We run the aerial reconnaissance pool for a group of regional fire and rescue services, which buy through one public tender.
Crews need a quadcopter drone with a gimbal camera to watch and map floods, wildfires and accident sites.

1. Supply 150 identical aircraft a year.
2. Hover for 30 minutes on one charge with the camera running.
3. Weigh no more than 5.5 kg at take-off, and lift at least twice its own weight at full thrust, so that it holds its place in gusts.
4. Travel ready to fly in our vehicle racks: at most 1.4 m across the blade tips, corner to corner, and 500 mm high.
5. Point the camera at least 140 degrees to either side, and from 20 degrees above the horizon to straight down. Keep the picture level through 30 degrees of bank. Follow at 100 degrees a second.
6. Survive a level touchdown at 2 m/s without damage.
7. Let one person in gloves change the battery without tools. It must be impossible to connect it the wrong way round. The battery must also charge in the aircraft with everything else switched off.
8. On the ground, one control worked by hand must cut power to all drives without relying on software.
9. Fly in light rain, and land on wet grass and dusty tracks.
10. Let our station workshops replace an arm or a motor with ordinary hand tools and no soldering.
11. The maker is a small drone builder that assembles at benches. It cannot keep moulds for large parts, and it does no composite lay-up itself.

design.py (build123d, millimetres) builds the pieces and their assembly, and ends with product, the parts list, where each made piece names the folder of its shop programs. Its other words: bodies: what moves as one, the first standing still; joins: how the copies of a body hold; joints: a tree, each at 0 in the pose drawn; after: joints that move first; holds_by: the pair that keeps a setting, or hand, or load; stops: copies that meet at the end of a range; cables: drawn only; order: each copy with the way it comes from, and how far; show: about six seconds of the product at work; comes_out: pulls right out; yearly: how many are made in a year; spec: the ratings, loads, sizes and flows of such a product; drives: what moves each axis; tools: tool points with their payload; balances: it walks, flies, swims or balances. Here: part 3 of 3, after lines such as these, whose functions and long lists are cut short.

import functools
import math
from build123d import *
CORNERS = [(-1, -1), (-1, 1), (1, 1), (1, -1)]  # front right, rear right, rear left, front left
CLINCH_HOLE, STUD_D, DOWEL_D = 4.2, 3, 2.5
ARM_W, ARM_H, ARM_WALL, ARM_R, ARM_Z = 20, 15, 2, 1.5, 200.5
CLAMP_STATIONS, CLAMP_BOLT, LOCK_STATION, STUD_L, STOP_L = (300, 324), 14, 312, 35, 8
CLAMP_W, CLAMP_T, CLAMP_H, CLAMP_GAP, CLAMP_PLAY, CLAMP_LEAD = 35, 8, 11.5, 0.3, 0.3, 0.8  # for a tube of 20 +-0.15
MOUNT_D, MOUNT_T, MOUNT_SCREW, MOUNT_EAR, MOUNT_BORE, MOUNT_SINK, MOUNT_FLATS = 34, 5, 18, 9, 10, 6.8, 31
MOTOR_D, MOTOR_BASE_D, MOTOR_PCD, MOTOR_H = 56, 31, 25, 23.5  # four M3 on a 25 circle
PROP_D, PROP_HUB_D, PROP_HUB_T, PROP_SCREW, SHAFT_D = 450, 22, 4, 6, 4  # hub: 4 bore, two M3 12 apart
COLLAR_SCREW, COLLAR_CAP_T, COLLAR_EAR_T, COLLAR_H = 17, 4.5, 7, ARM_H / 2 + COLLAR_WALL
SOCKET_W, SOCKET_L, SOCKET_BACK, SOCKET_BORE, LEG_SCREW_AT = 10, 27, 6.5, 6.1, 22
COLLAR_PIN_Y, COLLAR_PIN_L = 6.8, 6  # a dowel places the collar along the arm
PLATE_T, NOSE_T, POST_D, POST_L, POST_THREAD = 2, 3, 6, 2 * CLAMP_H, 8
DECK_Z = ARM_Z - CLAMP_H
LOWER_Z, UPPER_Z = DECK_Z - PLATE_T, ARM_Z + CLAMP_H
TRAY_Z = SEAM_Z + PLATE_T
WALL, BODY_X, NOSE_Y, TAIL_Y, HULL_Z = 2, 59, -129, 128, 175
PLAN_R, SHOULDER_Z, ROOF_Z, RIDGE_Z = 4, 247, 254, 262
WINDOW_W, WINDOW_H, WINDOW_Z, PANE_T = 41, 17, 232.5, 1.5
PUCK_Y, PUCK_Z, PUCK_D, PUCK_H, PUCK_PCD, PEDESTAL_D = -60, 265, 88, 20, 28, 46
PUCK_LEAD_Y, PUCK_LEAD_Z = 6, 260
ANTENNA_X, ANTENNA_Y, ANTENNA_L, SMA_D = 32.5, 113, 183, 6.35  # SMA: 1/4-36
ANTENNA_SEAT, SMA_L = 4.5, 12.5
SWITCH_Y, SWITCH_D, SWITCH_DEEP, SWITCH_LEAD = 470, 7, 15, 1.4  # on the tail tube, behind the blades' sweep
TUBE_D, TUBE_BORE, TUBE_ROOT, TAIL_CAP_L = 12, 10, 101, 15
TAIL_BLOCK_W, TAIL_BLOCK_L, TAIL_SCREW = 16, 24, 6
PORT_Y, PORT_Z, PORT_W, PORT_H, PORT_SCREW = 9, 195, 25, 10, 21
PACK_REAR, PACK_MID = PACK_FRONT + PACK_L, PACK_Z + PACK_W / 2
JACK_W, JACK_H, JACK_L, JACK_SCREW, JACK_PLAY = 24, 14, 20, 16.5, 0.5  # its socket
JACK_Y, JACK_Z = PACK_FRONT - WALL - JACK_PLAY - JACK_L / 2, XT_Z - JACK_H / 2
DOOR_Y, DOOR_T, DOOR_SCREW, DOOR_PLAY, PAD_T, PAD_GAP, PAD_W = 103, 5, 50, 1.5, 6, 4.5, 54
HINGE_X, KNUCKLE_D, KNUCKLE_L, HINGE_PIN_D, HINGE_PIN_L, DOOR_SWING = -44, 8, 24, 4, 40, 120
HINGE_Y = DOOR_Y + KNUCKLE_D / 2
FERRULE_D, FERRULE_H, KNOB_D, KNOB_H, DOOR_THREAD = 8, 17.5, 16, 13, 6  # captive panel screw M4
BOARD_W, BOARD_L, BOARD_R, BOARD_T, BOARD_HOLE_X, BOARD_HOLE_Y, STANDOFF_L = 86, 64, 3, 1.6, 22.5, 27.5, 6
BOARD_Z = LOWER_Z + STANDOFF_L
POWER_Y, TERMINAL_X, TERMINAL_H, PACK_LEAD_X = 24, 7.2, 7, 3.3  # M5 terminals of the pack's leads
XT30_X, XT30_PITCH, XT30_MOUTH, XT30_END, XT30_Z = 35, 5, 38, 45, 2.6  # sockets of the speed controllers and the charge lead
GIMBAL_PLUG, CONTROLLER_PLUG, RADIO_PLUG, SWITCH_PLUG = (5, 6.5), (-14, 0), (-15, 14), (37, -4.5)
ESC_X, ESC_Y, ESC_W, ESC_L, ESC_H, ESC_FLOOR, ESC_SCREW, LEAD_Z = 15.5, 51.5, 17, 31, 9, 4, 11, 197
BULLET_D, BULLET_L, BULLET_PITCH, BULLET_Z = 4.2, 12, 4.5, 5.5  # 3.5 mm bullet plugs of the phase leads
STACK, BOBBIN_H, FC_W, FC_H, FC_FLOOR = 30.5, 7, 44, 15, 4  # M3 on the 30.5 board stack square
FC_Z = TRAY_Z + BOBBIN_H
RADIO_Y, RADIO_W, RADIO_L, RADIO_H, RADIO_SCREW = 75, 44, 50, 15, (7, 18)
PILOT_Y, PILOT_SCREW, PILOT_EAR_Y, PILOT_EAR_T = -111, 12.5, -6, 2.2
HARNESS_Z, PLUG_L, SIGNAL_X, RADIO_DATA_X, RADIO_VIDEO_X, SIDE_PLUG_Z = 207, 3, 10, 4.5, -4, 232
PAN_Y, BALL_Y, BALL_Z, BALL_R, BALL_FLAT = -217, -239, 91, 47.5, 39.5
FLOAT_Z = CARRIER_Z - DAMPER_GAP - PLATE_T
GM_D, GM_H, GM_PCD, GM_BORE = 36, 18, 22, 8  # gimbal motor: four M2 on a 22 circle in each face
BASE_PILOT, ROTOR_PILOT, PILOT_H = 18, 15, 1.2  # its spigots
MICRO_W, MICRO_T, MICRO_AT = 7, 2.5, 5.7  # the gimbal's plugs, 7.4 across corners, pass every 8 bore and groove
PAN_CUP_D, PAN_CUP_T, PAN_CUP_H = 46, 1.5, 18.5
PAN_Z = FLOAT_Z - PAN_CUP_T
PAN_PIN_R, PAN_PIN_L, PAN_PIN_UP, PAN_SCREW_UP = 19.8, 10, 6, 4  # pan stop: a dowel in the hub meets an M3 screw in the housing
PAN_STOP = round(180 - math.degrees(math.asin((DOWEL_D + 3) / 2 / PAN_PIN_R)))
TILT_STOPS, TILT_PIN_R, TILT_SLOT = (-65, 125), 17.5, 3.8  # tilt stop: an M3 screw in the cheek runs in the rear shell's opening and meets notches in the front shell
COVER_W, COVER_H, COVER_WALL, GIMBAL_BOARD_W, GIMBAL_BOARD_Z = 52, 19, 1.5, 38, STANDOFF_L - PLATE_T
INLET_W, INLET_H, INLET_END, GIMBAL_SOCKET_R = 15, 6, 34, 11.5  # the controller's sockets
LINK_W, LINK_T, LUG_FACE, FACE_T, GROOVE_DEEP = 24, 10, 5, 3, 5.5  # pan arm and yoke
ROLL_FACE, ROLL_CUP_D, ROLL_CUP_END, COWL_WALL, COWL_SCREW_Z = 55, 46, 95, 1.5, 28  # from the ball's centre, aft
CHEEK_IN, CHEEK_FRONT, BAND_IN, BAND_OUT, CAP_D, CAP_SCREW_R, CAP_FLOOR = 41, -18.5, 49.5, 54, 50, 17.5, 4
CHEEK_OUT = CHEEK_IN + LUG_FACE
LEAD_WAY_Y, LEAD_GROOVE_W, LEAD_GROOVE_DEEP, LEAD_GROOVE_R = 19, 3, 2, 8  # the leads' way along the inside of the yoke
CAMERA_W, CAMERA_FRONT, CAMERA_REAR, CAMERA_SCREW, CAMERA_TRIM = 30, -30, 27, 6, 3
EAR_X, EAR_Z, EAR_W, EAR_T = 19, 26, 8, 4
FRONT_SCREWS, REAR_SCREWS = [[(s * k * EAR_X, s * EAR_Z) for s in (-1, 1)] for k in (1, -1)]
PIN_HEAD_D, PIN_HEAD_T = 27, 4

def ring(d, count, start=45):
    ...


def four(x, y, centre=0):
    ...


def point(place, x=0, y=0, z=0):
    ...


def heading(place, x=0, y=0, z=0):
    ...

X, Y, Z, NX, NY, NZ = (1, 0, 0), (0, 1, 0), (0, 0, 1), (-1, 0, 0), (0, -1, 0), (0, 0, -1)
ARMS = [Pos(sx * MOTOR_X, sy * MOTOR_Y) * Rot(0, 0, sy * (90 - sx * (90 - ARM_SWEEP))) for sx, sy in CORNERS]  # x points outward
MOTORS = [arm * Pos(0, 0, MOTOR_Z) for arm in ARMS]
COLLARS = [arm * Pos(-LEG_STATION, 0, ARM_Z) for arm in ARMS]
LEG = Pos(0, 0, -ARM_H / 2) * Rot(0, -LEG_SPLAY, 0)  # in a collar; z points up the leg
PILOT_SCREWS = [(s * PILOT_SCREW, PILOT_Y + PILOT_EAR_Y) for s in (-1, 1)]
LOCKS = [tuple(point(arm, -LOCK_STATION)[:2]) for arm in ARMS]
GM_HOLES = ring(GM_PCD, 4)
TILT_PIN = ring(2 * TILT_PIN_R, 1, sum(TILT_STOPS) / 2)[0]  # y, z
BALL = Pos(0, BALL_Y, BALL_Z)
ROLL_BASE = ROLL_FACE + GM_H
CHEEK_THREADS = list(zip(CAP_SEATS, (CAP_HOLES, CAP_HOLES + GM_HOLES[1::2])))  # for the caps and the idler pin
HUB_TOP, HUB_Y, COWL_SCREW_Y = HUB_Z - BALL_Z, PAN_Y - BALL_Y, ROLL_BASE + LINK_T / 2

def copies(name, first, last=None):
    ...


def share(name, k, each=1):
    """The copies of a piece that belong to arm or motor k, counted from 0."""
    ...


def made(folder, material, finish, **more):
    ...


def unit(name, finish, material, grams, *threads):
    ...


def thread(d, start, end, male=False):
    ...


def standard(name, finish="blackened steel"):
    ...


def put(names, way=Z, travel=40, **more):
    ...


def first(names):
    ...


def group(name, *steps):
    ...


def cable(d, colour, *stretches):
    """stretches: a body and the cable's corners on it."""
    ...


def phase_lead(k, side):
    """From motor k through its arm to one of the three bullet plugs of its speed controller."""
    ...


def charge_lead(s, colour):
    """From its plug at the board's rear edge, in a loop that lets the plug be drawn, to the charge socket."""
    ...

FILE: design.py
def switch_lead(k, colour):
    """From a pin of the arming switch through the tail tube and between the rear speed controllers to the board."""
    step, y, turn = k * SWITCH_LEAD, SWITCH_PLUG[1] - 2 * k, 20 + 2 * k
    x, z = 4 + step, HARNESS_Z - 2 + step
    return cable(1.2, colour, ("frame", [(step, SWITCH_Y - SWITCH_DEEP, ARM_Z + step), (step, TUBE_ROOT - 5, ARM_Z + step), (x, TUBE_ROOT - 17, z), (x, turn, z),
                                         (SWITCH_PLUG[0], turn, z), (SWITCH_PLUG[0], y, z), (SWITCH_PLUG[0], y, BOARD_TOP)]))


def in_ball(*corners):
    return [point(BALL, *corner) for corner in corners]


def controller_loop(socket, x, y):
    """From a socket of the gimbal's controller, in a loop under the cover, to above the pan motor's shaft."""
    a, b = ring(2 * GIMBAL_SOCKET_R, 4, 0)[socket]
    top = FLOAT_Z + PLATE_T + COVER_H - 2 * COVER_WALL
    return [(a, PAN_Y + b, GIMBAL_BOARD_TOP + PLUG_L), (a, PAN_Y + b, top), (x, PAN_Y + y, top)]


def gimbal_lead(socket, x, end):
    """From the controller through the pan motor's shaft and along the pan arm to the roll motor, and on to its end."""
    groove, behind = HUB_TOP - GROOVE_DEEP + 1.5, ROLL_BASE + LINK_T + 5
    stretches = [("frame", [*controller_loop(socket, x, 0), (x, PAN_Y, GIMBAL_BOARD_TOP + 4)])]
    along_arm = [(x, HUB_Y, HUB_TOP + 2), (x, HUB_Y, groove), (x, behind, groove)]
    if end == "roll":
        return cable(1.5, "black", *stretches, ("pan", in_ball(*along_arm, (x, behind, MICRO_AT), (x, ROLL_BASE + PILOT_H, MICRO_AT))))
    s, r, cheek, outside = math.copysign(1, x), BAND_IN + LEAD_GROOVE_DEEP - 0.9, CHEEK_IN + 0.9, CHEEK_OUT + PIN_HEAD_T + 1.2
    round_ball = [(s * r * math.sin(a), r * math.cos(a), 0) for k in range(1, 6) for a in [math.asin(cheek / r) * k / 5]]
    along_yoke = [(x, ROLL_FACE + 2, 0), (x, r, 0), *round_ball, (s * cheek, LEAD_WAY_Y + 2.5, 0), (s * outside, LEAD_WAY_Y - 3, 0)]
    stretches.append(("pan", in_ball(*along_arm, (x, behind, 0), (x, behind - 6, 0))))
    if end == "tilt":
        return cable(1.5, "black", *stretches, ("roll", in_ball(*along_yoke, (outside, MICRO_AT, 0), (CHEEK_IN + PILOT_H, MICRO_AT, 0))))
    return cable(1.5, "grey", *stretches, ("roll", in_ball(*along_yoke, (-outside, 0, 0), (-CHEEK_OUT + 1, 0, 0))),
                 ("tilt", in_ball((-CAMERA_W / 2 - PLUG_L - 2, 0, 0), (-CAMERA_W / 2 - PLUG_L, 0, 0))))


def arm_steps(k):
    """Motor, mount and arm k, built aside."""
    return [group(f"arm {k + 1}",
                  first([c for name, each in LIFT_PARTS for c in share(name, k, each)]),
                  put(share("Motor mount", k), NZ), put(share("Motor screw", k, 4), NZ),
                  put(share("Arm", k), NZ), put(share("Mount screw", k, 2), NZ), put(share("Arm grommet", k), Z, 15)),
            put(f"@arm {k + 1}", heading(ARMS[k], x=1), 80)]


def leg_steps(k):
    below, inboard = heading(COLLARS[k] * LEG, z=-1), heading(COLLARS[k] * LEG, x=-1)
    return [group(f"leg {k + 1}", first(share("Leg clamp", k)), put(share("Collar pin", k), Z, 20), put(share("Leg", k), below), put(share("Leg screw", k), inboard, 15), put(share("Foot", k), below)),
            put(f"@leg {k + 1}", NZ, 30), put(share("Leg cap", k), Z, 20), put(share("Collar screw", k, 2), Z, 20)]


def gimbal_motor(k):
    return [c for name, each in GIMBAL_PARTS for c in share(name, k, each)]


def gimbal_fixed(k):
    return [c for name, each in GIMBAL_PARTS[:4] for c in share(name, k, each)] + share("Stator screw", k, 4)


def gimbal_turning(k):
    return share("Gimbal rotor", k) + share("Gimbal magnets", k) + (share("Rotor screw", k - 1, 4) if k else copies("Hub screw", 1, 4))


LIFT_MOTOR = "brushless outrunner 5006, 380 rpm/V, 6S 24 A, 18 slots 24 poles"
LIFT_PARTS = [("Motor base", 1), ("Motor stator", 1), ("Motor winding", 1), ("Motor bearing", 2), ("Motor bell", 1), ("Motor magnets", 1), ("Motor shaft", 1)]
GIMBAL_MOTOR = "hollow-shaft gimbal motor 3008, 12 V 1.2 A, with magnetic encoder"
GIMBAL_PARTS = [("Gimbal motor base", 1), ("Gimbal stator", 1), ("Gimbal encoder", 1), ("Gimbal bearing", 2), ("Gimbal rotor", 1), ("Gimbal magnets", 1)]
PROPELLERS = ["Propeller CCW-1", "Propeller CW-1", "Propeller CCW-2", "Propeller CW-2"]
LOWER_PRESSED = copies("Clinch nut", 1, 8) + copies("Standoff", 1, 4) + copies("Arm stop", 1, 4) + copies("Clamp stud", 1, 16)
IDLER_BEARING = "flanged ball bearing F6700ZZ, 10 x 15 x 4"
PANEL_SCREW = "captive panel screw M4 with knurled knob"
BLACK, CARBON, SHEET, BAR, STRONG = "#262628 plastic", "#2c2c2e plastic", "aluminium 6061-T6", "aluminium 6061-T6", "aluminium 7075-T6"
ANODISED = "#2c2c2e anodised aluminium"
BOARD_TOP = BOARD_Z + BOARD_T
XT30_LEVEL, GIMBAL_BOARD_TOP = BOARD_TOP + XT30_Z, FLOAT_Z + PLATE_T + GIMBAL_BOARD_Z + BOARD_T
DOOR_TURNS = round(360 * DOOR_THREAD / 0.7)
FC_END, RADIO_END = FC_W / 2 + PLUG_L, RADIO_Y - RADIO_L / 2 - PLUG_L

product = {
    "name": "Camera quadcopter with ball gimbal",
    "yearly": 150,
    "pieces": {
        "Lower plate": made("lower_plate", SHEET, ANODISED),
        "Upper plate": made("upper_plate", STRONG, ANODISED, threads=[thread(3, (x, y, PLATE_T), (x, y, 0)) for x, y in LOCKS]),
        "Avionics tray": made("avionics_tray", SHEET, ANODISED),
        "Nose plate": made("nose_plate", STRONG, "#555557 anodised aluminium", threads=[thread(2.5, (x, y, NOSE_T), (x, y, 0)) for x, y in PILOT_SCREWS]),
        "Carrier plate": made("carrier_plate", SHEET, ANODISED),
        "Floating plate": made("floating_plate", SHEET, ANODISED),
        "Propeller cap": made("prop_cap", SHEET, ANODISED),
        "Root clamp": made("root_clamp", BAR, ANODISED),
        "Leg cap": made("leg_cap", BAR, ANODISED),
        "Leg clamp": made("leg_clamp", BAR, ANODISED, threads=[*[thread(3, (0, s * COLLAR_SCREW, -CLAMP_GAP), (0, s * COLLAR_SCREW, -COLLAR_EAR_T)) for s in (-1, 1)],
                                                               thread(3, point(LEG, -SOCKET_BACK, 0, -LEG_SCREW_AT), point(LEG, -SOCKET_BORE / 2, 0, -LEG_SCREW_AT))]),
        "Motor mount": made("motor_mount", BAR, ANODISED, threads=[thread(3, (s * MOUNT_SCREW, 0, 0), (s * MOUNT_SCREW, 0, MOUNT_T)) for s in (-1, 1)]),
        "Tail block": made("tail_block", BAR, ANODISED, threads=[thread(3, (0, s * TAIL_SCREW, 0), (0, s * TAIL_SCREW, CLAMP_H - TUBE_D / 2)) for s in (-1, 1)]),
        "Post": made("post", BAR, ANODISED, threads=[thread(3, (0, 0, 0), (0, 0, POST_THREAD)), thread(3, (0, 0, POST_L), (0, 0, POST_L - POST_THREAD))]),
        "Pan housing": made("pan_housing", BAR, ANODISED, threads=[thread(3, *[(0, t - PAN_CUP_D / 2, PAN_CUP_T + GM_H - PAN_SCREW_UP) for t in (0, PAN_CUP_T)])]),
        "Pan arm": made("pan_arm", BAR, ANODISED, threads=[thread(2, *[(s * (LINK_W / 2 - t), COWL_SCREW_Y, COWL_SCREW_Z) for t in (0, 5)]) for s in (-1, 1)]),
        "Yoke": made("yoke", BAR, ANODISED, threads=[*[thread(2, point(seat, x, y), point(seat, x, y, -LUG_FACE)) for seat, holes in CHEEK_THREADS for x, y in holes],
                                                     thread(3, (-CHEEK_OUT, *TILT_PIN), (-CHEEK_IN, *TILT_PIN))]),
        "Cradle": made("cradle", BAR, ANODISED, threads=[thread(2, (x, EAR_T / 2, z), (x, -EAR_T / 2, z)) for x, z in REAR_SCREWS]),
        "Idler pin": made("idler_pin", "stainless steel 303", "stainless steel"),
        "Hull": made("hull", "PA12", BLACK),
        "Canopy": made("canopy", "PA12", "#b9b9b9 paint"),
        "Battery box": made("battery_box", "PA12", BLACK),
        "Battery door": made("battery_door", "PA12", BLACK),
        "Board cover": made("board_cover", "PA12", BLACK),
        "Arm cowl": made("arm_cowl", "PA12", BLACK),
        "Joint cap": made("joint_cap", "PA12", BLACK),
        "Ball front": made("ball_front", "PA12", BLACK),
        "Ball rear": made("ball_rear", "PA12", BLACK),
        "Tail cap": made("tail_cap", "PA12", BLACK),
        "Foot": made("foot", "rubber EPDM", "black rubber"),
        "Battery pad": made("battery_pad", "foam", "black rubber"),
        "Nose window": made("nose_window", "acrylic", "#141416 plastic"),
        "Power board": made("power_board", "FR4", "black plastic"),
        "Arm": unit("carbon tube 20 x 15 x 2, 352 long, cut and drilled by its supplier", CARBON, "carbon-epoxy", 66),
        "Leg": unit("pultruded carbon rod 6 x 190", CARBON, "carbon-epoxy", 8),
        "Tail tube": unit("round carbon tube 12 x 10, 369 long", CARBON, "carbon-epoxy", 20),
        "Motor base": unit(LIFT_MOTOR, ANODISED, "aluminium", 13, *[thread(3, (x, y, 0), (x, y, 6)) for x, y in ring(MOTOR_PCD, 4)]),
        "Motor stator": unit(LIFT_MOTOR, "blackened steel", "electrical steel", 48),
        "Motor winding": unit(LIFT_MOTOR, "#a8483a paint", "copper", 38),
        "Motor bearing": unit(LIFT_MOTOR, "steel", "bearing steel", 2),
        "Motor bell": unit(LIFT_MOTOR, ANODISED, "aluminium", 28, *[thread(3, (0, s * PROP_SCREW, MOTOR_H), (0, s * PROP_SCREW, MOTOR_H - 5)) for s in (-1, 1)]),
        "Motor magnets": unit(LIFT_MOTOR, "nickel", "neodymium", 14),
        "Motor shaft": unit(LIFT_MOTOR, "steel", "steel", 3),
        "Propeller CCW": unit("carbon propeller 450 x 155, anticlockwise", "#323236 plastic", "carbon-epoxy", 30),
        "Propeller CW": unit("carbon propeller 450 x 155, clockwise", "#323236 plastic", "carbon-epoxy", 30),
        "Gimbal motor base": unit(GIMBAL_MOTOR, ANODISED, "aluminium", 9, *[thread(2, (x, y, 0), (x, y, 4)) for x, y in GM_HOLES]),
        "Gimbal stator": unit(GIMBAL_MOTOR, "copper", "copper", 18),
        "Gimbal encoder": unit(GIMBAL_MOTOR, "green plastic", "FR4", 1),
        "Gimbal bearing": unit(GIMBAL_MOTOR, "steel", "bearing steel", 1),
        "Gimbal rotor": unit(GIMBAL_MOTOR, ANODISED, "aluminium", 15, *[thread(2, (x, y, GM_H), (x, y, GM_H - 4)) for x, y in GM_HOLES]),
        "Gimbal magnets": unit(GIMBAL_MOTOR, "nickel", "neodymium", 8),
        "Idler inner ring": unit(IDLER_BEARING, "steel", "bearing steel", 0.8),
        "Idler outer ring": unit(IDLER_BEARING, "steel", "bearing steel", 1.3),
        "Battery": unit("lithium-ion pack 6S3P 21.6 V 15 Ah, 70 A steady and 120 A peak, with protection and balancing board, thermistor, XT90 plug and pull loop", "#27406b plastic", "cells in PVC sleeve", 1420),
        "Battery socket": unit("XT90 flange socket with lead-in funnel, 90 A steady", "yellow plastic", "PA6", 9),
        "Charge socket": unit("polarised two-pole panel socket 30 V 15 A with brass nuts", "#101010 plastic", "PA6", 7, *[thread(3, (s * PORT_SCREW, 0, 0), (s * PORT_SCREW, 0, -4)) for s in (-1, 1)]),
        "Speed controller": unit("brushless speed controller 6S 40 A in a finned case, with XT30 plug and bullet sockets", "#5a5a60 paint", "aluminium", 22),
        "Flight controller": unit("flight controller 5 V 2.5 W with gyroscopes, accelerometers and barometer", "#d06a20 plastic", "ABS", 36),
        "Soft mount": unit("anti-vibration mount M3, male and female", "black rubber", "steel and silicone", 1, thread(3, (0, 0, 0), (0, 0, -5), True), thread(3, (0, 0, BOBBIN_H), (0, 0, 2))),
        "Radio": unit("video and telemetry radio 9 to 26 V, 8 W, with two switched video inputs and 5 V for a camera, in a finned case", "#5a5a60 paint", "aluminium", 65, *[thread(3, (x, y, 0), (x, y, 6)) for x, y in four(*RADIO_SCREW)]),
        "Pilot camera": unit("pilot camera module 5 V 0.6 W", "black plastic", "ABS", 10),
        "GNSS puck": unit("GNSS receiver with compass 5 V 0.5 W", "#3c3c3e plastic", "ASA", 62, *[thread(3, (x, y, 0), (x, y, 6)) for x, y in ring(PUCK_PCD, 3, 90)]),
        "Antenna": unit("dipole antenna 2.4 GHz with SMA plug", "#2c2c2e plastic", "TPE", 24, thread(SMA_D, (0, 0, 2.2), (0, 0, 9))),
        "Antenna socket": unit("SMA bulkhead jack", "brass", "brass", 3, thread(SMA_D, (0, 0, 0), (0, 0, SMA_L), True)),

        "Antenna nut": unit("SMA nut 1/4-36", "brass", "brass", 0.4, thread(SMA_D, (0, 0, 0), (0, 0, 1.8))),
        "Arming switch": unit("sealed latching push button 7 mm, changeover, 30 V 0.5 A", "red plastic", "PA6", 3, thread(SWITCH_D, (0, 0, 0), (0, 0, 6), True)),
        "Panel nut": unit("panel nut M7 x 0.75", "nickel", "brass", 0.7, thread(SWITCH_D, (0, 0, 0), (0, 0, 2))),
        "Gimbal controller": unit("three-axis gimbal controller 12 V 1.5 A an axis, conformally coated", "green plastic", "FR4", 8),
        "Camera": unit("zoom camera module 12 V 2.5 W", "#18181a plastic", "aluminium", 85,
                       *[thread(2, (0, s * CAMERA_SCREW, -CAMERA_W / 2), (0, s * CAMERA_SCREW, 4 - CAMERA_W / 2)) for s in (-1, 1)],
                       *[thread(2, (s * CAMERA_SCREW, CAMERA_REAR, 0), (s * CAMERA_SCREW, CAMERA_REAR - 5, 0)) for s in (-1, 1)]),
        "Inertial sensor": unit("inertial sensor board 3.3 V", "green plastic", "FR4", 1),
        "Camera window": unit("coated glass disc 42 x 1.5", "clear", "glass", 5),
        "Damper": unit("gimbal damper ball 18 x 22", "#1c1c1e rubber", "silicone", 4),
        "Damper washer": unit("large washer ISO 7093 M3", "stainless steel", "stainless steel", 0.3),
        "Arm grommet": unit("rubber grommet 12 x 10 x 2", "black rubber", "rubber EPDM", 0.3),
        "Shell grommet": unit("slit rubber grommet 10 x 4.4 x 2", "black rubber", "rubber EPDM", 0.4),
        "Door ferrule": unit(PANEL_SCREW, "stainless steel", "stainless steel", 7),
        "Door screw": unit(PANEL_SCREW, "blackened steel", "steel and nylon", 6, thread(4, (0, 0, 1), (0, 0, 1 - DOOR_THREAD), True)),
        "Clinch nut": {"bought": "CLINCH M3"},
        "Standoff": {"bought": f"STANDOFF M3x{STANDOFF_L}"},
        "Arm stop": {"bought": f"STANDOFF M3x{STOP_L}"},
        "Clamp stud": {"bought": f"STUD M3x{STUD_L}"},
        "Clamp nut": standard("ISO10511 M3"),
        "Safety nut": standard("ISO10511 M3"),
        "Motor screw": standard("ISO10642 M3x10"),
        **{name: standard(f"ISO2338 {d}x{length}", "stainless steel") for name, d, length in (
            ("Collar pin", DOWEL_D, COLLAR_PIN_L), ("Pan stop pin", DOWEL_D, PAN_PIN_L), ("Hinge pin", HINGE_PIN_D, HINGE_PIN_L))},
        **{name: standard(f"ISO4762 {size}") for name, size in (
            ("Box screw", "M3x20"), ("Controller screw", "M3x8"), ("Mount screw", "M3x8"), ("ESC screw", "M3x8"), ("Leg screw", "M3x4"), ("Safety pin", "M3x40"), ("Tilt stop screw", "M3x8"),
            ("Stator screw", "M2x8"), ("Hub screw", "M2x8"), ("Rotor screw", "M2x6"), ("Cowl screw", "M2x6"), ("Cap screw", "M2x8"), ("Idler screw", "M2x8"), ("Camera screw", "M2x6"),
            ("Sensor screw", "M2x5"), ("Shell screw", "M2x12"), ("Rear shell screw", "M2x6"))},
        **{name: standard(f"ISO7380 {size}", "stainless steel") for name, size in (
            ("Post screw", "M3x8"), ("Tray screw", "M3x10"), ("Board screw", "M3x6"), ("Radio screw", "M3x6"), ("Pilot camera screw", "M2.5x5"), ("Puck screw", "M3x6"), ("Canopy screw", "M2.5x6"),
            ("Socket screw", "M3x6"), ("Battery socket screw", "M3x6"), ("Collar screw", "M3x10"), ("Lock screw", "M3x8"), ("Tail screw", "M3x6"), ("Cover screw", "M3x20"), ("Gimbal board screw", "M3x6"))},
        "Propeller screw": standard("ISO7380 M3x10"),
        "Pan stop screw": standard("ISO7380 M3x4"),
        **{name: {"bought": f"INSERT {size}"} for name, size in (("Box insert", "M3x5"), ("Door insert", "M4x8"), ("Hull insert", "M2.5x4"), ("Ball insert", "M2x3"))},
    },
    "bodies": {
        "frame": ["Lower plate-1"],  # with the gimbal's base, which floats on its dampers
        **{f"rotor {k + 1}": [*share("Motor bell", k), *share("Motor magnets", k), *share("Motor shaft", k), PROPELLERS[k], *share("Propeller cap", k), *share("Propeller screw", k, 2)] for k in range(4)},
        "pan": ["Pan arm-1", "Pan stop pin-1", "Arm cowl-1", *copies("Cowl screw", 1, 2), *gimbal_turning(0), *gimbal_fixed(1)],
        "roll": ["Yoke-1", "Tilt stop screw-1", "Idler pin-1", "Idler inner ring-1", *copies("Idler screw", 1, 2), *copies("Joint cap", 1, 2), *copies("Cap screw", 1, 4), *gimbal_turning(1), *gimbal_fixed(2)],
        "tilt": ["Cradle-1", "Camera-1", "Inertial sensor-1", "Ball front-1", "Ball rear-1", "Camera window-1", "Idler outer ring-1", *gimbal_turning(2),
                 *[c for name in ("Camera screw", "Sensor screw", "Shell screw", "Rear shell screw", "Ball insert") for c in copies(name, 1, 2)]],
        "door": ["Battery door-1", "Battery pad-1", "Door ferrule-1"],
        "door screw": ["Door screw-1"],
    },
    # M3 is tightened to 0.4 N m on metal and 0.2 N m on nylon, M2.5 to 0.15 and M2 to 0.1 N m. Metal threads take medium threadlocker, screws in inserts a locking patch.
    # The clamps' lock nuts go on dry, and are tightened to 0.4 N m above the torque at which each runs down its stud.
    # The door screw has neither: it is turned by two fingers, and the pad's pressure keeps it tight.
    "joins": [
        *[[c, host, "press"] for host, pressed in (
            ("Lower plate-1", LOWER_PRESSED + copies("Clinch nut", 9, 12)), ("Avionics tray-1", copies("Clinch nut", 13, 16)),
            ("Floating plate-1", copies("Standoff", 5, 8)), ("Pan arm-1", ["Pan stop pin-1"]), ("Cradle-1", ["Idler outer ring-1"]), ("Battery box-1", ["Hinge pin-1"]),
            ("Battery door-1", ["Door ferrule-1"]), *[(f"Leg clamp-{k}", [f"Collar pin-{k}"]) for k in range(1, 5)]) for c in pressed],
        *[[c, host, "press"] for host, inserts in (  # knurled inserts, melted in
            ("Battery box-1", [*copies("Box insert", 1, 2), "Door insert-1"]), ("Hull-1", copies("Hull insert", 1, 6)), ("Ball front-1", copies("Ball insert", 1, 2))) for c in inserts],
        *[[f"Safety pin-{k}", f"Damper-{k}", "press"] for k in range(1, 5)],
        *[[f"Arm-{k + 1}", c, "clamp"] for k in range(4) for c in share("Root clamp", k, 2) + share("Root clamp", k + 4, 2) + share("Leg clamp", k) + share("Leg cap", k)],
        *[join for k in range(1, 5) for join in ([f"Foot-{k}", f"Leg-{k}", "glue"], [f"Arm grommet-{k}", f"Arm-{k}", "snap"],
                                                 [f"Damper-{k}", "Carrier plate-1", "snap"], [f"Damper-{k}", "Floating plate-1", "snap"])],
        ["Shell grommet-1", "Hull-1", "snap"], ["Shell grommet-2", "Canopy-1", "snap"], ["Nose window-1", "Canopy-1", "glue"], ["Camera window-1", "Ball front-1", "glue"],
        ["Battery pad-1", "Battery door-1", "glue"], ["Idler inner ring-1", "Idler pin-1", "glue"],
        ["Tail tube-1", "Tail block-1", "glue"], ["Tail cap-1", "Tail tube-1", "glue"],
    ],
    "joints": [
        *[{"name": f"rotor {k + 1}", "type": "hinge", "on": "frame", "moves": f"rotor {k + 1}", "at": point(MOTORS[k], z=12), "axis": [0, 0, 1]} for k in range(4)],
        # Pan and tilt range from stop to stop; the controller keeps them within 160 each way and -50 to 120.
        {"name": "pan", "type": "hinge", "on": "frame", "moves": "pan", "at": [0, PAN_Y, PAN_Z - GM_H / 2], "axis": [0, 0, 1], "range": [-PAN_STOP, PAN_STOP]},
        {"name": "roll", "type": "hinge", "on": "pan", "moves": "roll", "at": point(BALL, y=ROLL_FACE + GM_H / 2), "axis": [0, 1, 0], "range": [-40, 40]},
        {"name": "tilt", "type": "hinge", "on": "roll", "moves": "tilt", "at": point(BALL), "axis": [1, 0, 0], "range": list(TILT_STOPS)},
        {"name": "door", "type": "hinge", "on": "frame", "moves": "door", "at": [HINGE_X, HINGE_Y, PACK_MID], "axis": [0, 0, 1], "range": [0, DOOR_SWING], "after": {"door screw": DOOR_TURNS}, "holds_by": "hand"},
        {"name": "door screw", "type": "screw", "on": "door", "moves": "door screw", "at": [DOOR_SCREW, DOOR_Y, PACK_MID], "axis": [0, 1, 0], "pitch": 0.7, "range": [0, DOOR_TURNS], "comes_out": True},
    ],
    "stops": [
        *[{"joint": "pan", "at": s * PAN_STOP, "between": ["Pan stop pin-1", "Pan stop screw-1"]} for s in (-1, 1)],
        *[{"joint": "tilt", "at": at, "between": ["Ball front-1", "Tilt stop screw-1"]} for at in TILT_STOPS],
        {"joint": "door", "at": DOOR_SWING, "between": ["Battery door-1", "Battery box-1"]},
    ],
    "drives": [  # at 24 A a rotor turns 5700 rpm and lifts 28 N; it hovers at 3600 rpm and 0.24 N m
        *[{"joint": f"rotor {k}", "by": [f"Motor base-{k}", f"Motor bell-{k}"], "rated": 0.35, "peak": 0.6, "speed": 34200, "brake": False} for k in range(1, 5)],
        *[{"joint": joint, "by": [f"Gimbal motor base-{k}", f"Gimbal rotor-{k}"], "rated": 0.08, "peak": 0.12, "speed": 120, "brake": False} for k, joint in enumerate(("pan", "roll", "tilt"), 1)],
    ],
    "tools": [{"on": "Camera-1", "at": point(BALL, y=CAMERA_FRONT), "payload_kg": 0}],
    "balances": True,
    # Pack rail, 18 to 25.2 V, 23 A in hover, 100 A at most: battery, XT90 socket, two 10 AWG leads with ring lugs on the board's M5 terminals, shunts in the plus, four power MOSFETs in the minus.
    #   The pack's protection board is the main fuse. No lead is soldered in the aircraft: each ends in a lug or a keyed plug under the hatch or the canopy.
    #   Each lift motor (limited to 24 A): three 16 AWG phase leads with bullet plugs from its 40 A speed controller, which has two 16 AWG leads with an XT30 to the board and a signal lead to the flight controller.
    #   Charge socket (10 A): two 16 AWG leads with an XT30, through the 15 A fuse F5 and an ideal diode to the pack's side of the MOSFETs. The pack charges with all else off,
    #   the socket's contacts are dead, and a reversed charger is blocked.
    # 12 V rail, 5 A, from converter U2 behind the 4 A fuse F2, on two contacts a pole: by the harness under the nose plate, the gimbal controller (3 x 1.2 A at the motors' peak, camera 0.2 A, itself 0.1 A: 3.9 A).
    #   Pan, roll and tilt motor with their encoders: one seven-core lead each from the gimbal controller. Camera and inertial sensor: one micro-coaxial bundle through two hollow shafts and the idler pin.
    # 5 V rail, 3 A, from converter U1 behind the 2 A fuse F1: flight controller (0.5 A), which feeds the GNSS puck (0.1 A) and has a data lead to the radio.
    # Stop circuit: the arming switch (three leads to the board) feeds or grounds the MOSFETs' gates, and so cuts all drives and rails without any software. In flight the radio's kill command
    #   ends the throttle signals, and without them the speed controllers stop. There are no brakes.
    # Heat, 35 W in hover: through tray and plates to the air that passes the arms' windows, the hull's open floor and the box's vents. The camera's goes into the cradle and out by the ball's vents.
    "cables": [
        *[phase_lead(k, side) for k in range(4) for side in (-1, 0, 1)],
        *[cable(5.2, colour, ("frame", [(s * PACK_LEAD_X, JACK_Y, JACK_Z + JACK_H), (s * PACK_LEAD_X, JACK_Y, BOARD_TOP + TERMINAL_H), (s * PACK_LEAD_X, -POWER_Y - 10, BOARD_TOP + TERMINAL_H),
                                        (s * TERMINAL_X, -POWER_Y, BOARD_TOP + TERMINAL_H)])) for s, colour in ((1, "red"), (-1, "black"))],
        *[cable(2.6, "red" if k * sx * sy > 0 else "black", ("frame", [(sx * (ESC_X + ESC_W / 2), sy * y, DECK_Z + BULLET_Z), (sx * x, sy * y, XT30_LEVEL), (sx * x, sy * XT30_MOUTH, XT30_LEVEL)]))
          for sx, sy in CORNERS for k in (-1, 1) for x, y in [(XT30_X + k * XT30_PITCH / 2, ESC_Y + 8 + k * XT30_PITCH / 2)]],
        *[cable(1.5, "white", ("frame", [(sx * SIGNAL_X, sy * 37.5, DECK_Z + ESC_H), (sx * SIGNAL_X, sy * 37.5, FC_Z + 6), (sx * SIGNAL_X, sy * FC_END, FC_Z + 6)])) for sx, sy in CORNERS],
        charge_lead(1, "red"), charge_lead(-1, "black"), switch_lead(-1, "red"), switch_lead(0, "yellow"), switch_lead(1, "black"),
        # The leads of flight controller and radio rise through the tray's slots and are plugged in from the side once the tray is down.
        cable(3, "black", ("frame", [(*CONTROLLER_PLUG, BOARD_TOP), (*CONTROLLER_PLUG, UPPER_Z - 1.5), (-FC_END - 10, 0, UPPER_Z - 1.5), (-FC_END - 10, 0, SIDE_PLUG_Z), (-FC_END, 0, SIDE_PLUG_Z)])),
        cable(2, "red", ("frame", [(RADIO_PLUG[0], y, z) for y, z in ((RADIO_PLUG[1], BOARD_TOP), (RADIO_PLUG[1], HARNESS_Z + 2), (38, HARNESS_Z + 2), (38, TRAY_Z + 7), (RADIO_END, TRAY_Z + 7))])),
        cable(2, "white", ("frame", [(RADIO_DATA_X, FC_END, FC_Z + 2.5), (RADIO_DATA_X, RADIO_END, FC_Z + 2.5)])),
        cable(2, "yellow", ("frame", [(0, PILOT_Y + 8 + PLUG_L, WINDOW_Z), (0, -80, WINDOW_Z),
                                      *[(RADIO_VIDEO_X, y, FC_Z + z) for y, z in ((-40, FC_H + 2.5), (32, FC_H + 2.5), (38, 2.5), (RADIO_END, 2.5))]])),
        # The leads of antennas and puck lie in loops, so that the canopy lifts 100 before they are unplugged.
        *[cable(1.8, "brown", ("frame", [*[(s * x, y, TRAY_Z + 8) for x, y in ((RADIO_W / 2 + PLUG_L, RADIO_Y), (33, RADIO_Y), (33, 20), (46, 20), (46, ANTENNA_Y), (ANTENNA_X, ANTENNA_Y))],
                                         (s * ANTENNA_X, ANTENNA_Y, ROOF_Z - ANTENNA_SEAT - 8)])) for s in (-1, 1)],
        cable(3.5, "black", ("frame", [(0, PUCK_Y + PUCK_D / 2 + 6, PUCK_Z + 4.5), (0, PUCK_LEAD_Y, PUCK_Z + 4.5), (0, PUCK_LEAD_Y, 244), (0, -70, 244), (40, -70, 240), (40, 0, SIDE_PLUG_Z), (FC_END, 0, SIDE_PLUG_Z)])),
        cable(4, "black", ("frame", [(*GIMBAL_PLUG, BOARD_TOP), (*GIMBAL_PLUG, HARNESS_Z + 3), (0, -70, HARNESS_Z + 3), (0, -100, HARNESS_Z), (0, NOSE_Y - 22, HARNESS_Z),
                                     (0, NOSE_Y - 22, GIMBAL_BOARD_TOP + INLET_H / 2), (0, PAN_Y + INLET_END, GIMBAL_BOARD_TOP + INLET_H / 2)])),
        cable(1.5, "black", ("frame", [*controller_loop(3, 0, -1.8), (0, PAN_Y - 1.8, GIMBAL_BOARD_TOP + 2), (0, PAN_Y - MICRO_AT, FLOAT_Z + 3), (0, PAN_Y - MICRO_AT, PAN_Z + PILOT_H)])),
        gimbal_lead(1, 0, "roll"), gimbal_lead(0, 1.6, "tilt"), gimbal_lead(2, -1.6, "camera"),
    ],
    "order": [
        first("Battery box-1"), put(copies("Box insert", 1, 2), Z, 100), put("Door insert-1", Y, 15), put(copies("Soft mount", 5, 6), Z, 100), put("Battery socket-1", Z, 90), put(copies("Battery socket screw", 1, 2), Z, 90),
        group("hull", first("Hull-1"), put(copies("Hull insert", 1, 3), NX, 15), put(copies("Hull insert", 4, 6), X, 15)), put("@hull"),
        group("deck", first("Lower plate-1"), put(LOWER_PRESSED, NZ, 40), put(copies("Clinch nut", 9, 12), Z, 15), put(copies("Post", 1, 4) + ["Tail block-1"]), put(copies("Post screw", 1, 4) + copies("Tail screw", 1, 2), NZ, 15)),
        put("@deck", Z, 60), put(copies("Box screw", 1, 4), NZ, 120),
        {"put": ["Charge socket-1"], "path": [[3, 0, 0], [0, 0, 3.4], [8, 0, 0], [0, 0, 50]]}, put(copies("Socket screw", 1, 2), NX, 20),
        put(copies("Root clamp", 1, 8), Z, 50), put(copies("Root clamp", 9, 16), Z, 50),
        put("Upper plate-1"), put(copies("Clamp nut", 1, 12), Z, 20),
        put("Shell grommet-1", NY, 15), put("Nose plate-1"), put(copies("Clamp nut", 13, 16), Z, 20),
        # The nuts stay one turn loose while the arms slide in against their stops and the lock screws go in; then they are tightened.
        *[step for k in range(4) for step in arm_steps(k)], put(copies("Lock screw", 1, 4), Z, 20),
        put("Pilot camera-1"), put(copies("Pilot camera screw", 1, 2)),
        put(copies("Speed controller", 1, 4), Z, 50), put(copies("ESC screw", 1, 8), Z, 50), put("Power board-1", Z, 50), put(copies("Board screw", 1, 4), Z, 50),
        # The switch's leads run through the tail tube and are plugged into the board before the tray covers it.
        group("tail", first("Tail cap-1"), put("Arming switch-1", NY, 30), put("Panel nut-1", Y, 20), put("Tail tube-1", NY, 40)), put("@tail", Y, 60),
        group("avionics", first("Avionics tray-1"), put(copies("Clinch nut", 13, 16), NZ, 15), put(copies("Soft mount", 1, 4) + ["Radio-1"]), put(copies("Radio screw", 1, 4), NZ, 15),
              put("Flight controller-1"), put(copies("Controller screw", 1, 4))), put("@avionics"), put(copies("Tray screw", 1, 4)),
        *[step for k in range(4) for step in leg_steps(k)],
        group("gimbal",
              first("Floating plate-1"), put(copies("Standoff", 5, 8), NZ, 15), put("Pan housing-1", NZ), put(gimbal_motor(0), NZ), put(share("Stator screw", 0, 4), Z, 15),
              put("Gimbal controller-1", Z, 25), put(copies("Gimbal board screw", 1, 2), Z, 25), put(copies("Damper", 1, 4)),
              group("carrier", first("Carrier plate-1"), put(copies("Post", 5, 8)), put(copies("Post screw", 5, 8), NZ, 15)), put("@carrier"),
              put(copies("Damper washer", 5, 8), NZ), put(copies("Safety pin", 1, 4), NZ, 70), put(copies("Damper washer", 1, 4)), put(copies("Safety nut", 1, 4)),
              group("pan arm", first("Pan arm-1"), put("Pan stop pin-1", Z, 15)), put("@pan arm", NZ), put(copies("Hub screw", 1, 4), NZ, 90), put("Pan stop screw-1", Y, 15),
              group("yoke", first("Yoke-1"), put(gimbal_motor(1), Y), put(share("Rotor screw", 0, 4), NY, 90)), put("@yoke", NY, 110), put(share("Stator screw", 1, 4), Y),
              # The leads are now threaded, plug first, through the two shafts and the cheeks, laid into the open grooves and bedded there in neutral-cure silicone, which keeps them off the ball.
              put("Arm cowl-1", Y, 70), put("Cowl screw-1", NX, 15), put("Cowl screw-2", X, 15),
              group("ball", first("Cradle-1"), put(["Idler inner ring-1", "Idler outer ring-1"], NX, 15), put(gimbal_motor(2), X), put(share("Rotor screw", 1, 4), NX, 80),
                    put("Camera-1", NY, 70), put(copies("Camera screw", 1, 2), NZ), put("Inertial sensor-1", Y, 15), put(copies("Sensor screw", 1, 2), Y, 15),
                    put("Ball rear-1", Y, 60), put(copies("Rear shell screw", 1, 2), Y, 60)),
              {"put": ["@ball"], "path": [[-PILOT_H - 0.1, 0, 0], [0, -110, 0]]}, put(share("Stator screw", 2, 4), X, 25), put("Idler pin-1", NX, 25), put(copies("Idler screw", 1, 2), NX, 25), put("Tilt stop screw-1", NX, 25),
              # The camera's plug goes through the idler pin into the open ball, which is held 35 down so that the leads lie untwisted in mid-travel; front shell, caps and cover close the sockets last.
              group("ball front", first("Ball front-1"), put(copies("Ball insert", 1, 2), Y, 15), put("Camera window-1", NY, 15)), put("@ball front", NY, 60), put(copies("Shell screw", 1, 2), Y, 60),
              *[step for k, side in enumerate((X, NX)) for step in (put(share("Joint cap", k), side, 15), put(share("Cap screw", k, 2), side, 15))],
              put("Board cover-1", Z, 50), put(copies("Cover screw", 1, 2), Z, 50)),
        put("@gimbal", NZ, 60), put(copies("Post screw", 9, 12), Z, 20),
        group("canopy", first("Canopy-1"), {"put": ["Nose window-1"], "path": [[0, 15, 0], [0, 0, -50]]}, put("Shell grommet-2", Z, 15), put("GNSS puck-1"), put(copies("Puck screw", 1, 3), NZ, 70),
              put(copies("Antenna socket", 1, 2), NZ, 60), put(copies("Antenna nut", 1, 2), Z, 20)),
        put("@canopy", Z, 60), put(copies("Canopy screw", 1, 3), NX, 15), put(copies("Canopy screw", 4, 6), X, 15), put(copies("Antenna", 1, 2), Z, 30),
        put("Battery-1", Y, 200),
        group("door", first("Battery door-1"), put("Battery pad-1", NY, 30), put(["Door ferrule-1", "Door screw-1"], Y, 30)), put("@door", Y, 50), put("Hinge pin-1", NZ, 60),
        put(PROPELLERS, Z, 30), put(copies("Propeller cap", 1, 4), Z, 20), put(copies("Propeller screw", 1, 8), Z, 20),
    ],
    "show": [
        {"move": {**{f"rotor {k}": (k % 2 * 2 - 1) * 504 * stage for k in range(1, 5)}, **aim}, "seconds": 1.2, "steady": True} for stage, aim in enumerate((
            {"pan": 0, "roll": 0, "tilt": 30}, {"pan": 90, "roll": 25, "tilt": 30}, {"pan": -90, "roll": -25, "tilt": -20}, {"pan": 0, "roll": 0, "tilt": 85}, {"pan": 0, "roll": 0, "tilt": 0}), 1)
    ],
    "spec": {
        "grams": 4350,
        "volts": 21.6, "watts": 480, "run_hours": 0.5,
        "loads": [{"on": f"Motor mount-{k + 1}", "newtons": 28, "way": [0, 0, 1], "at": point(MOTORS[k])} for k in range(4)],  # peak thrust
    },
}
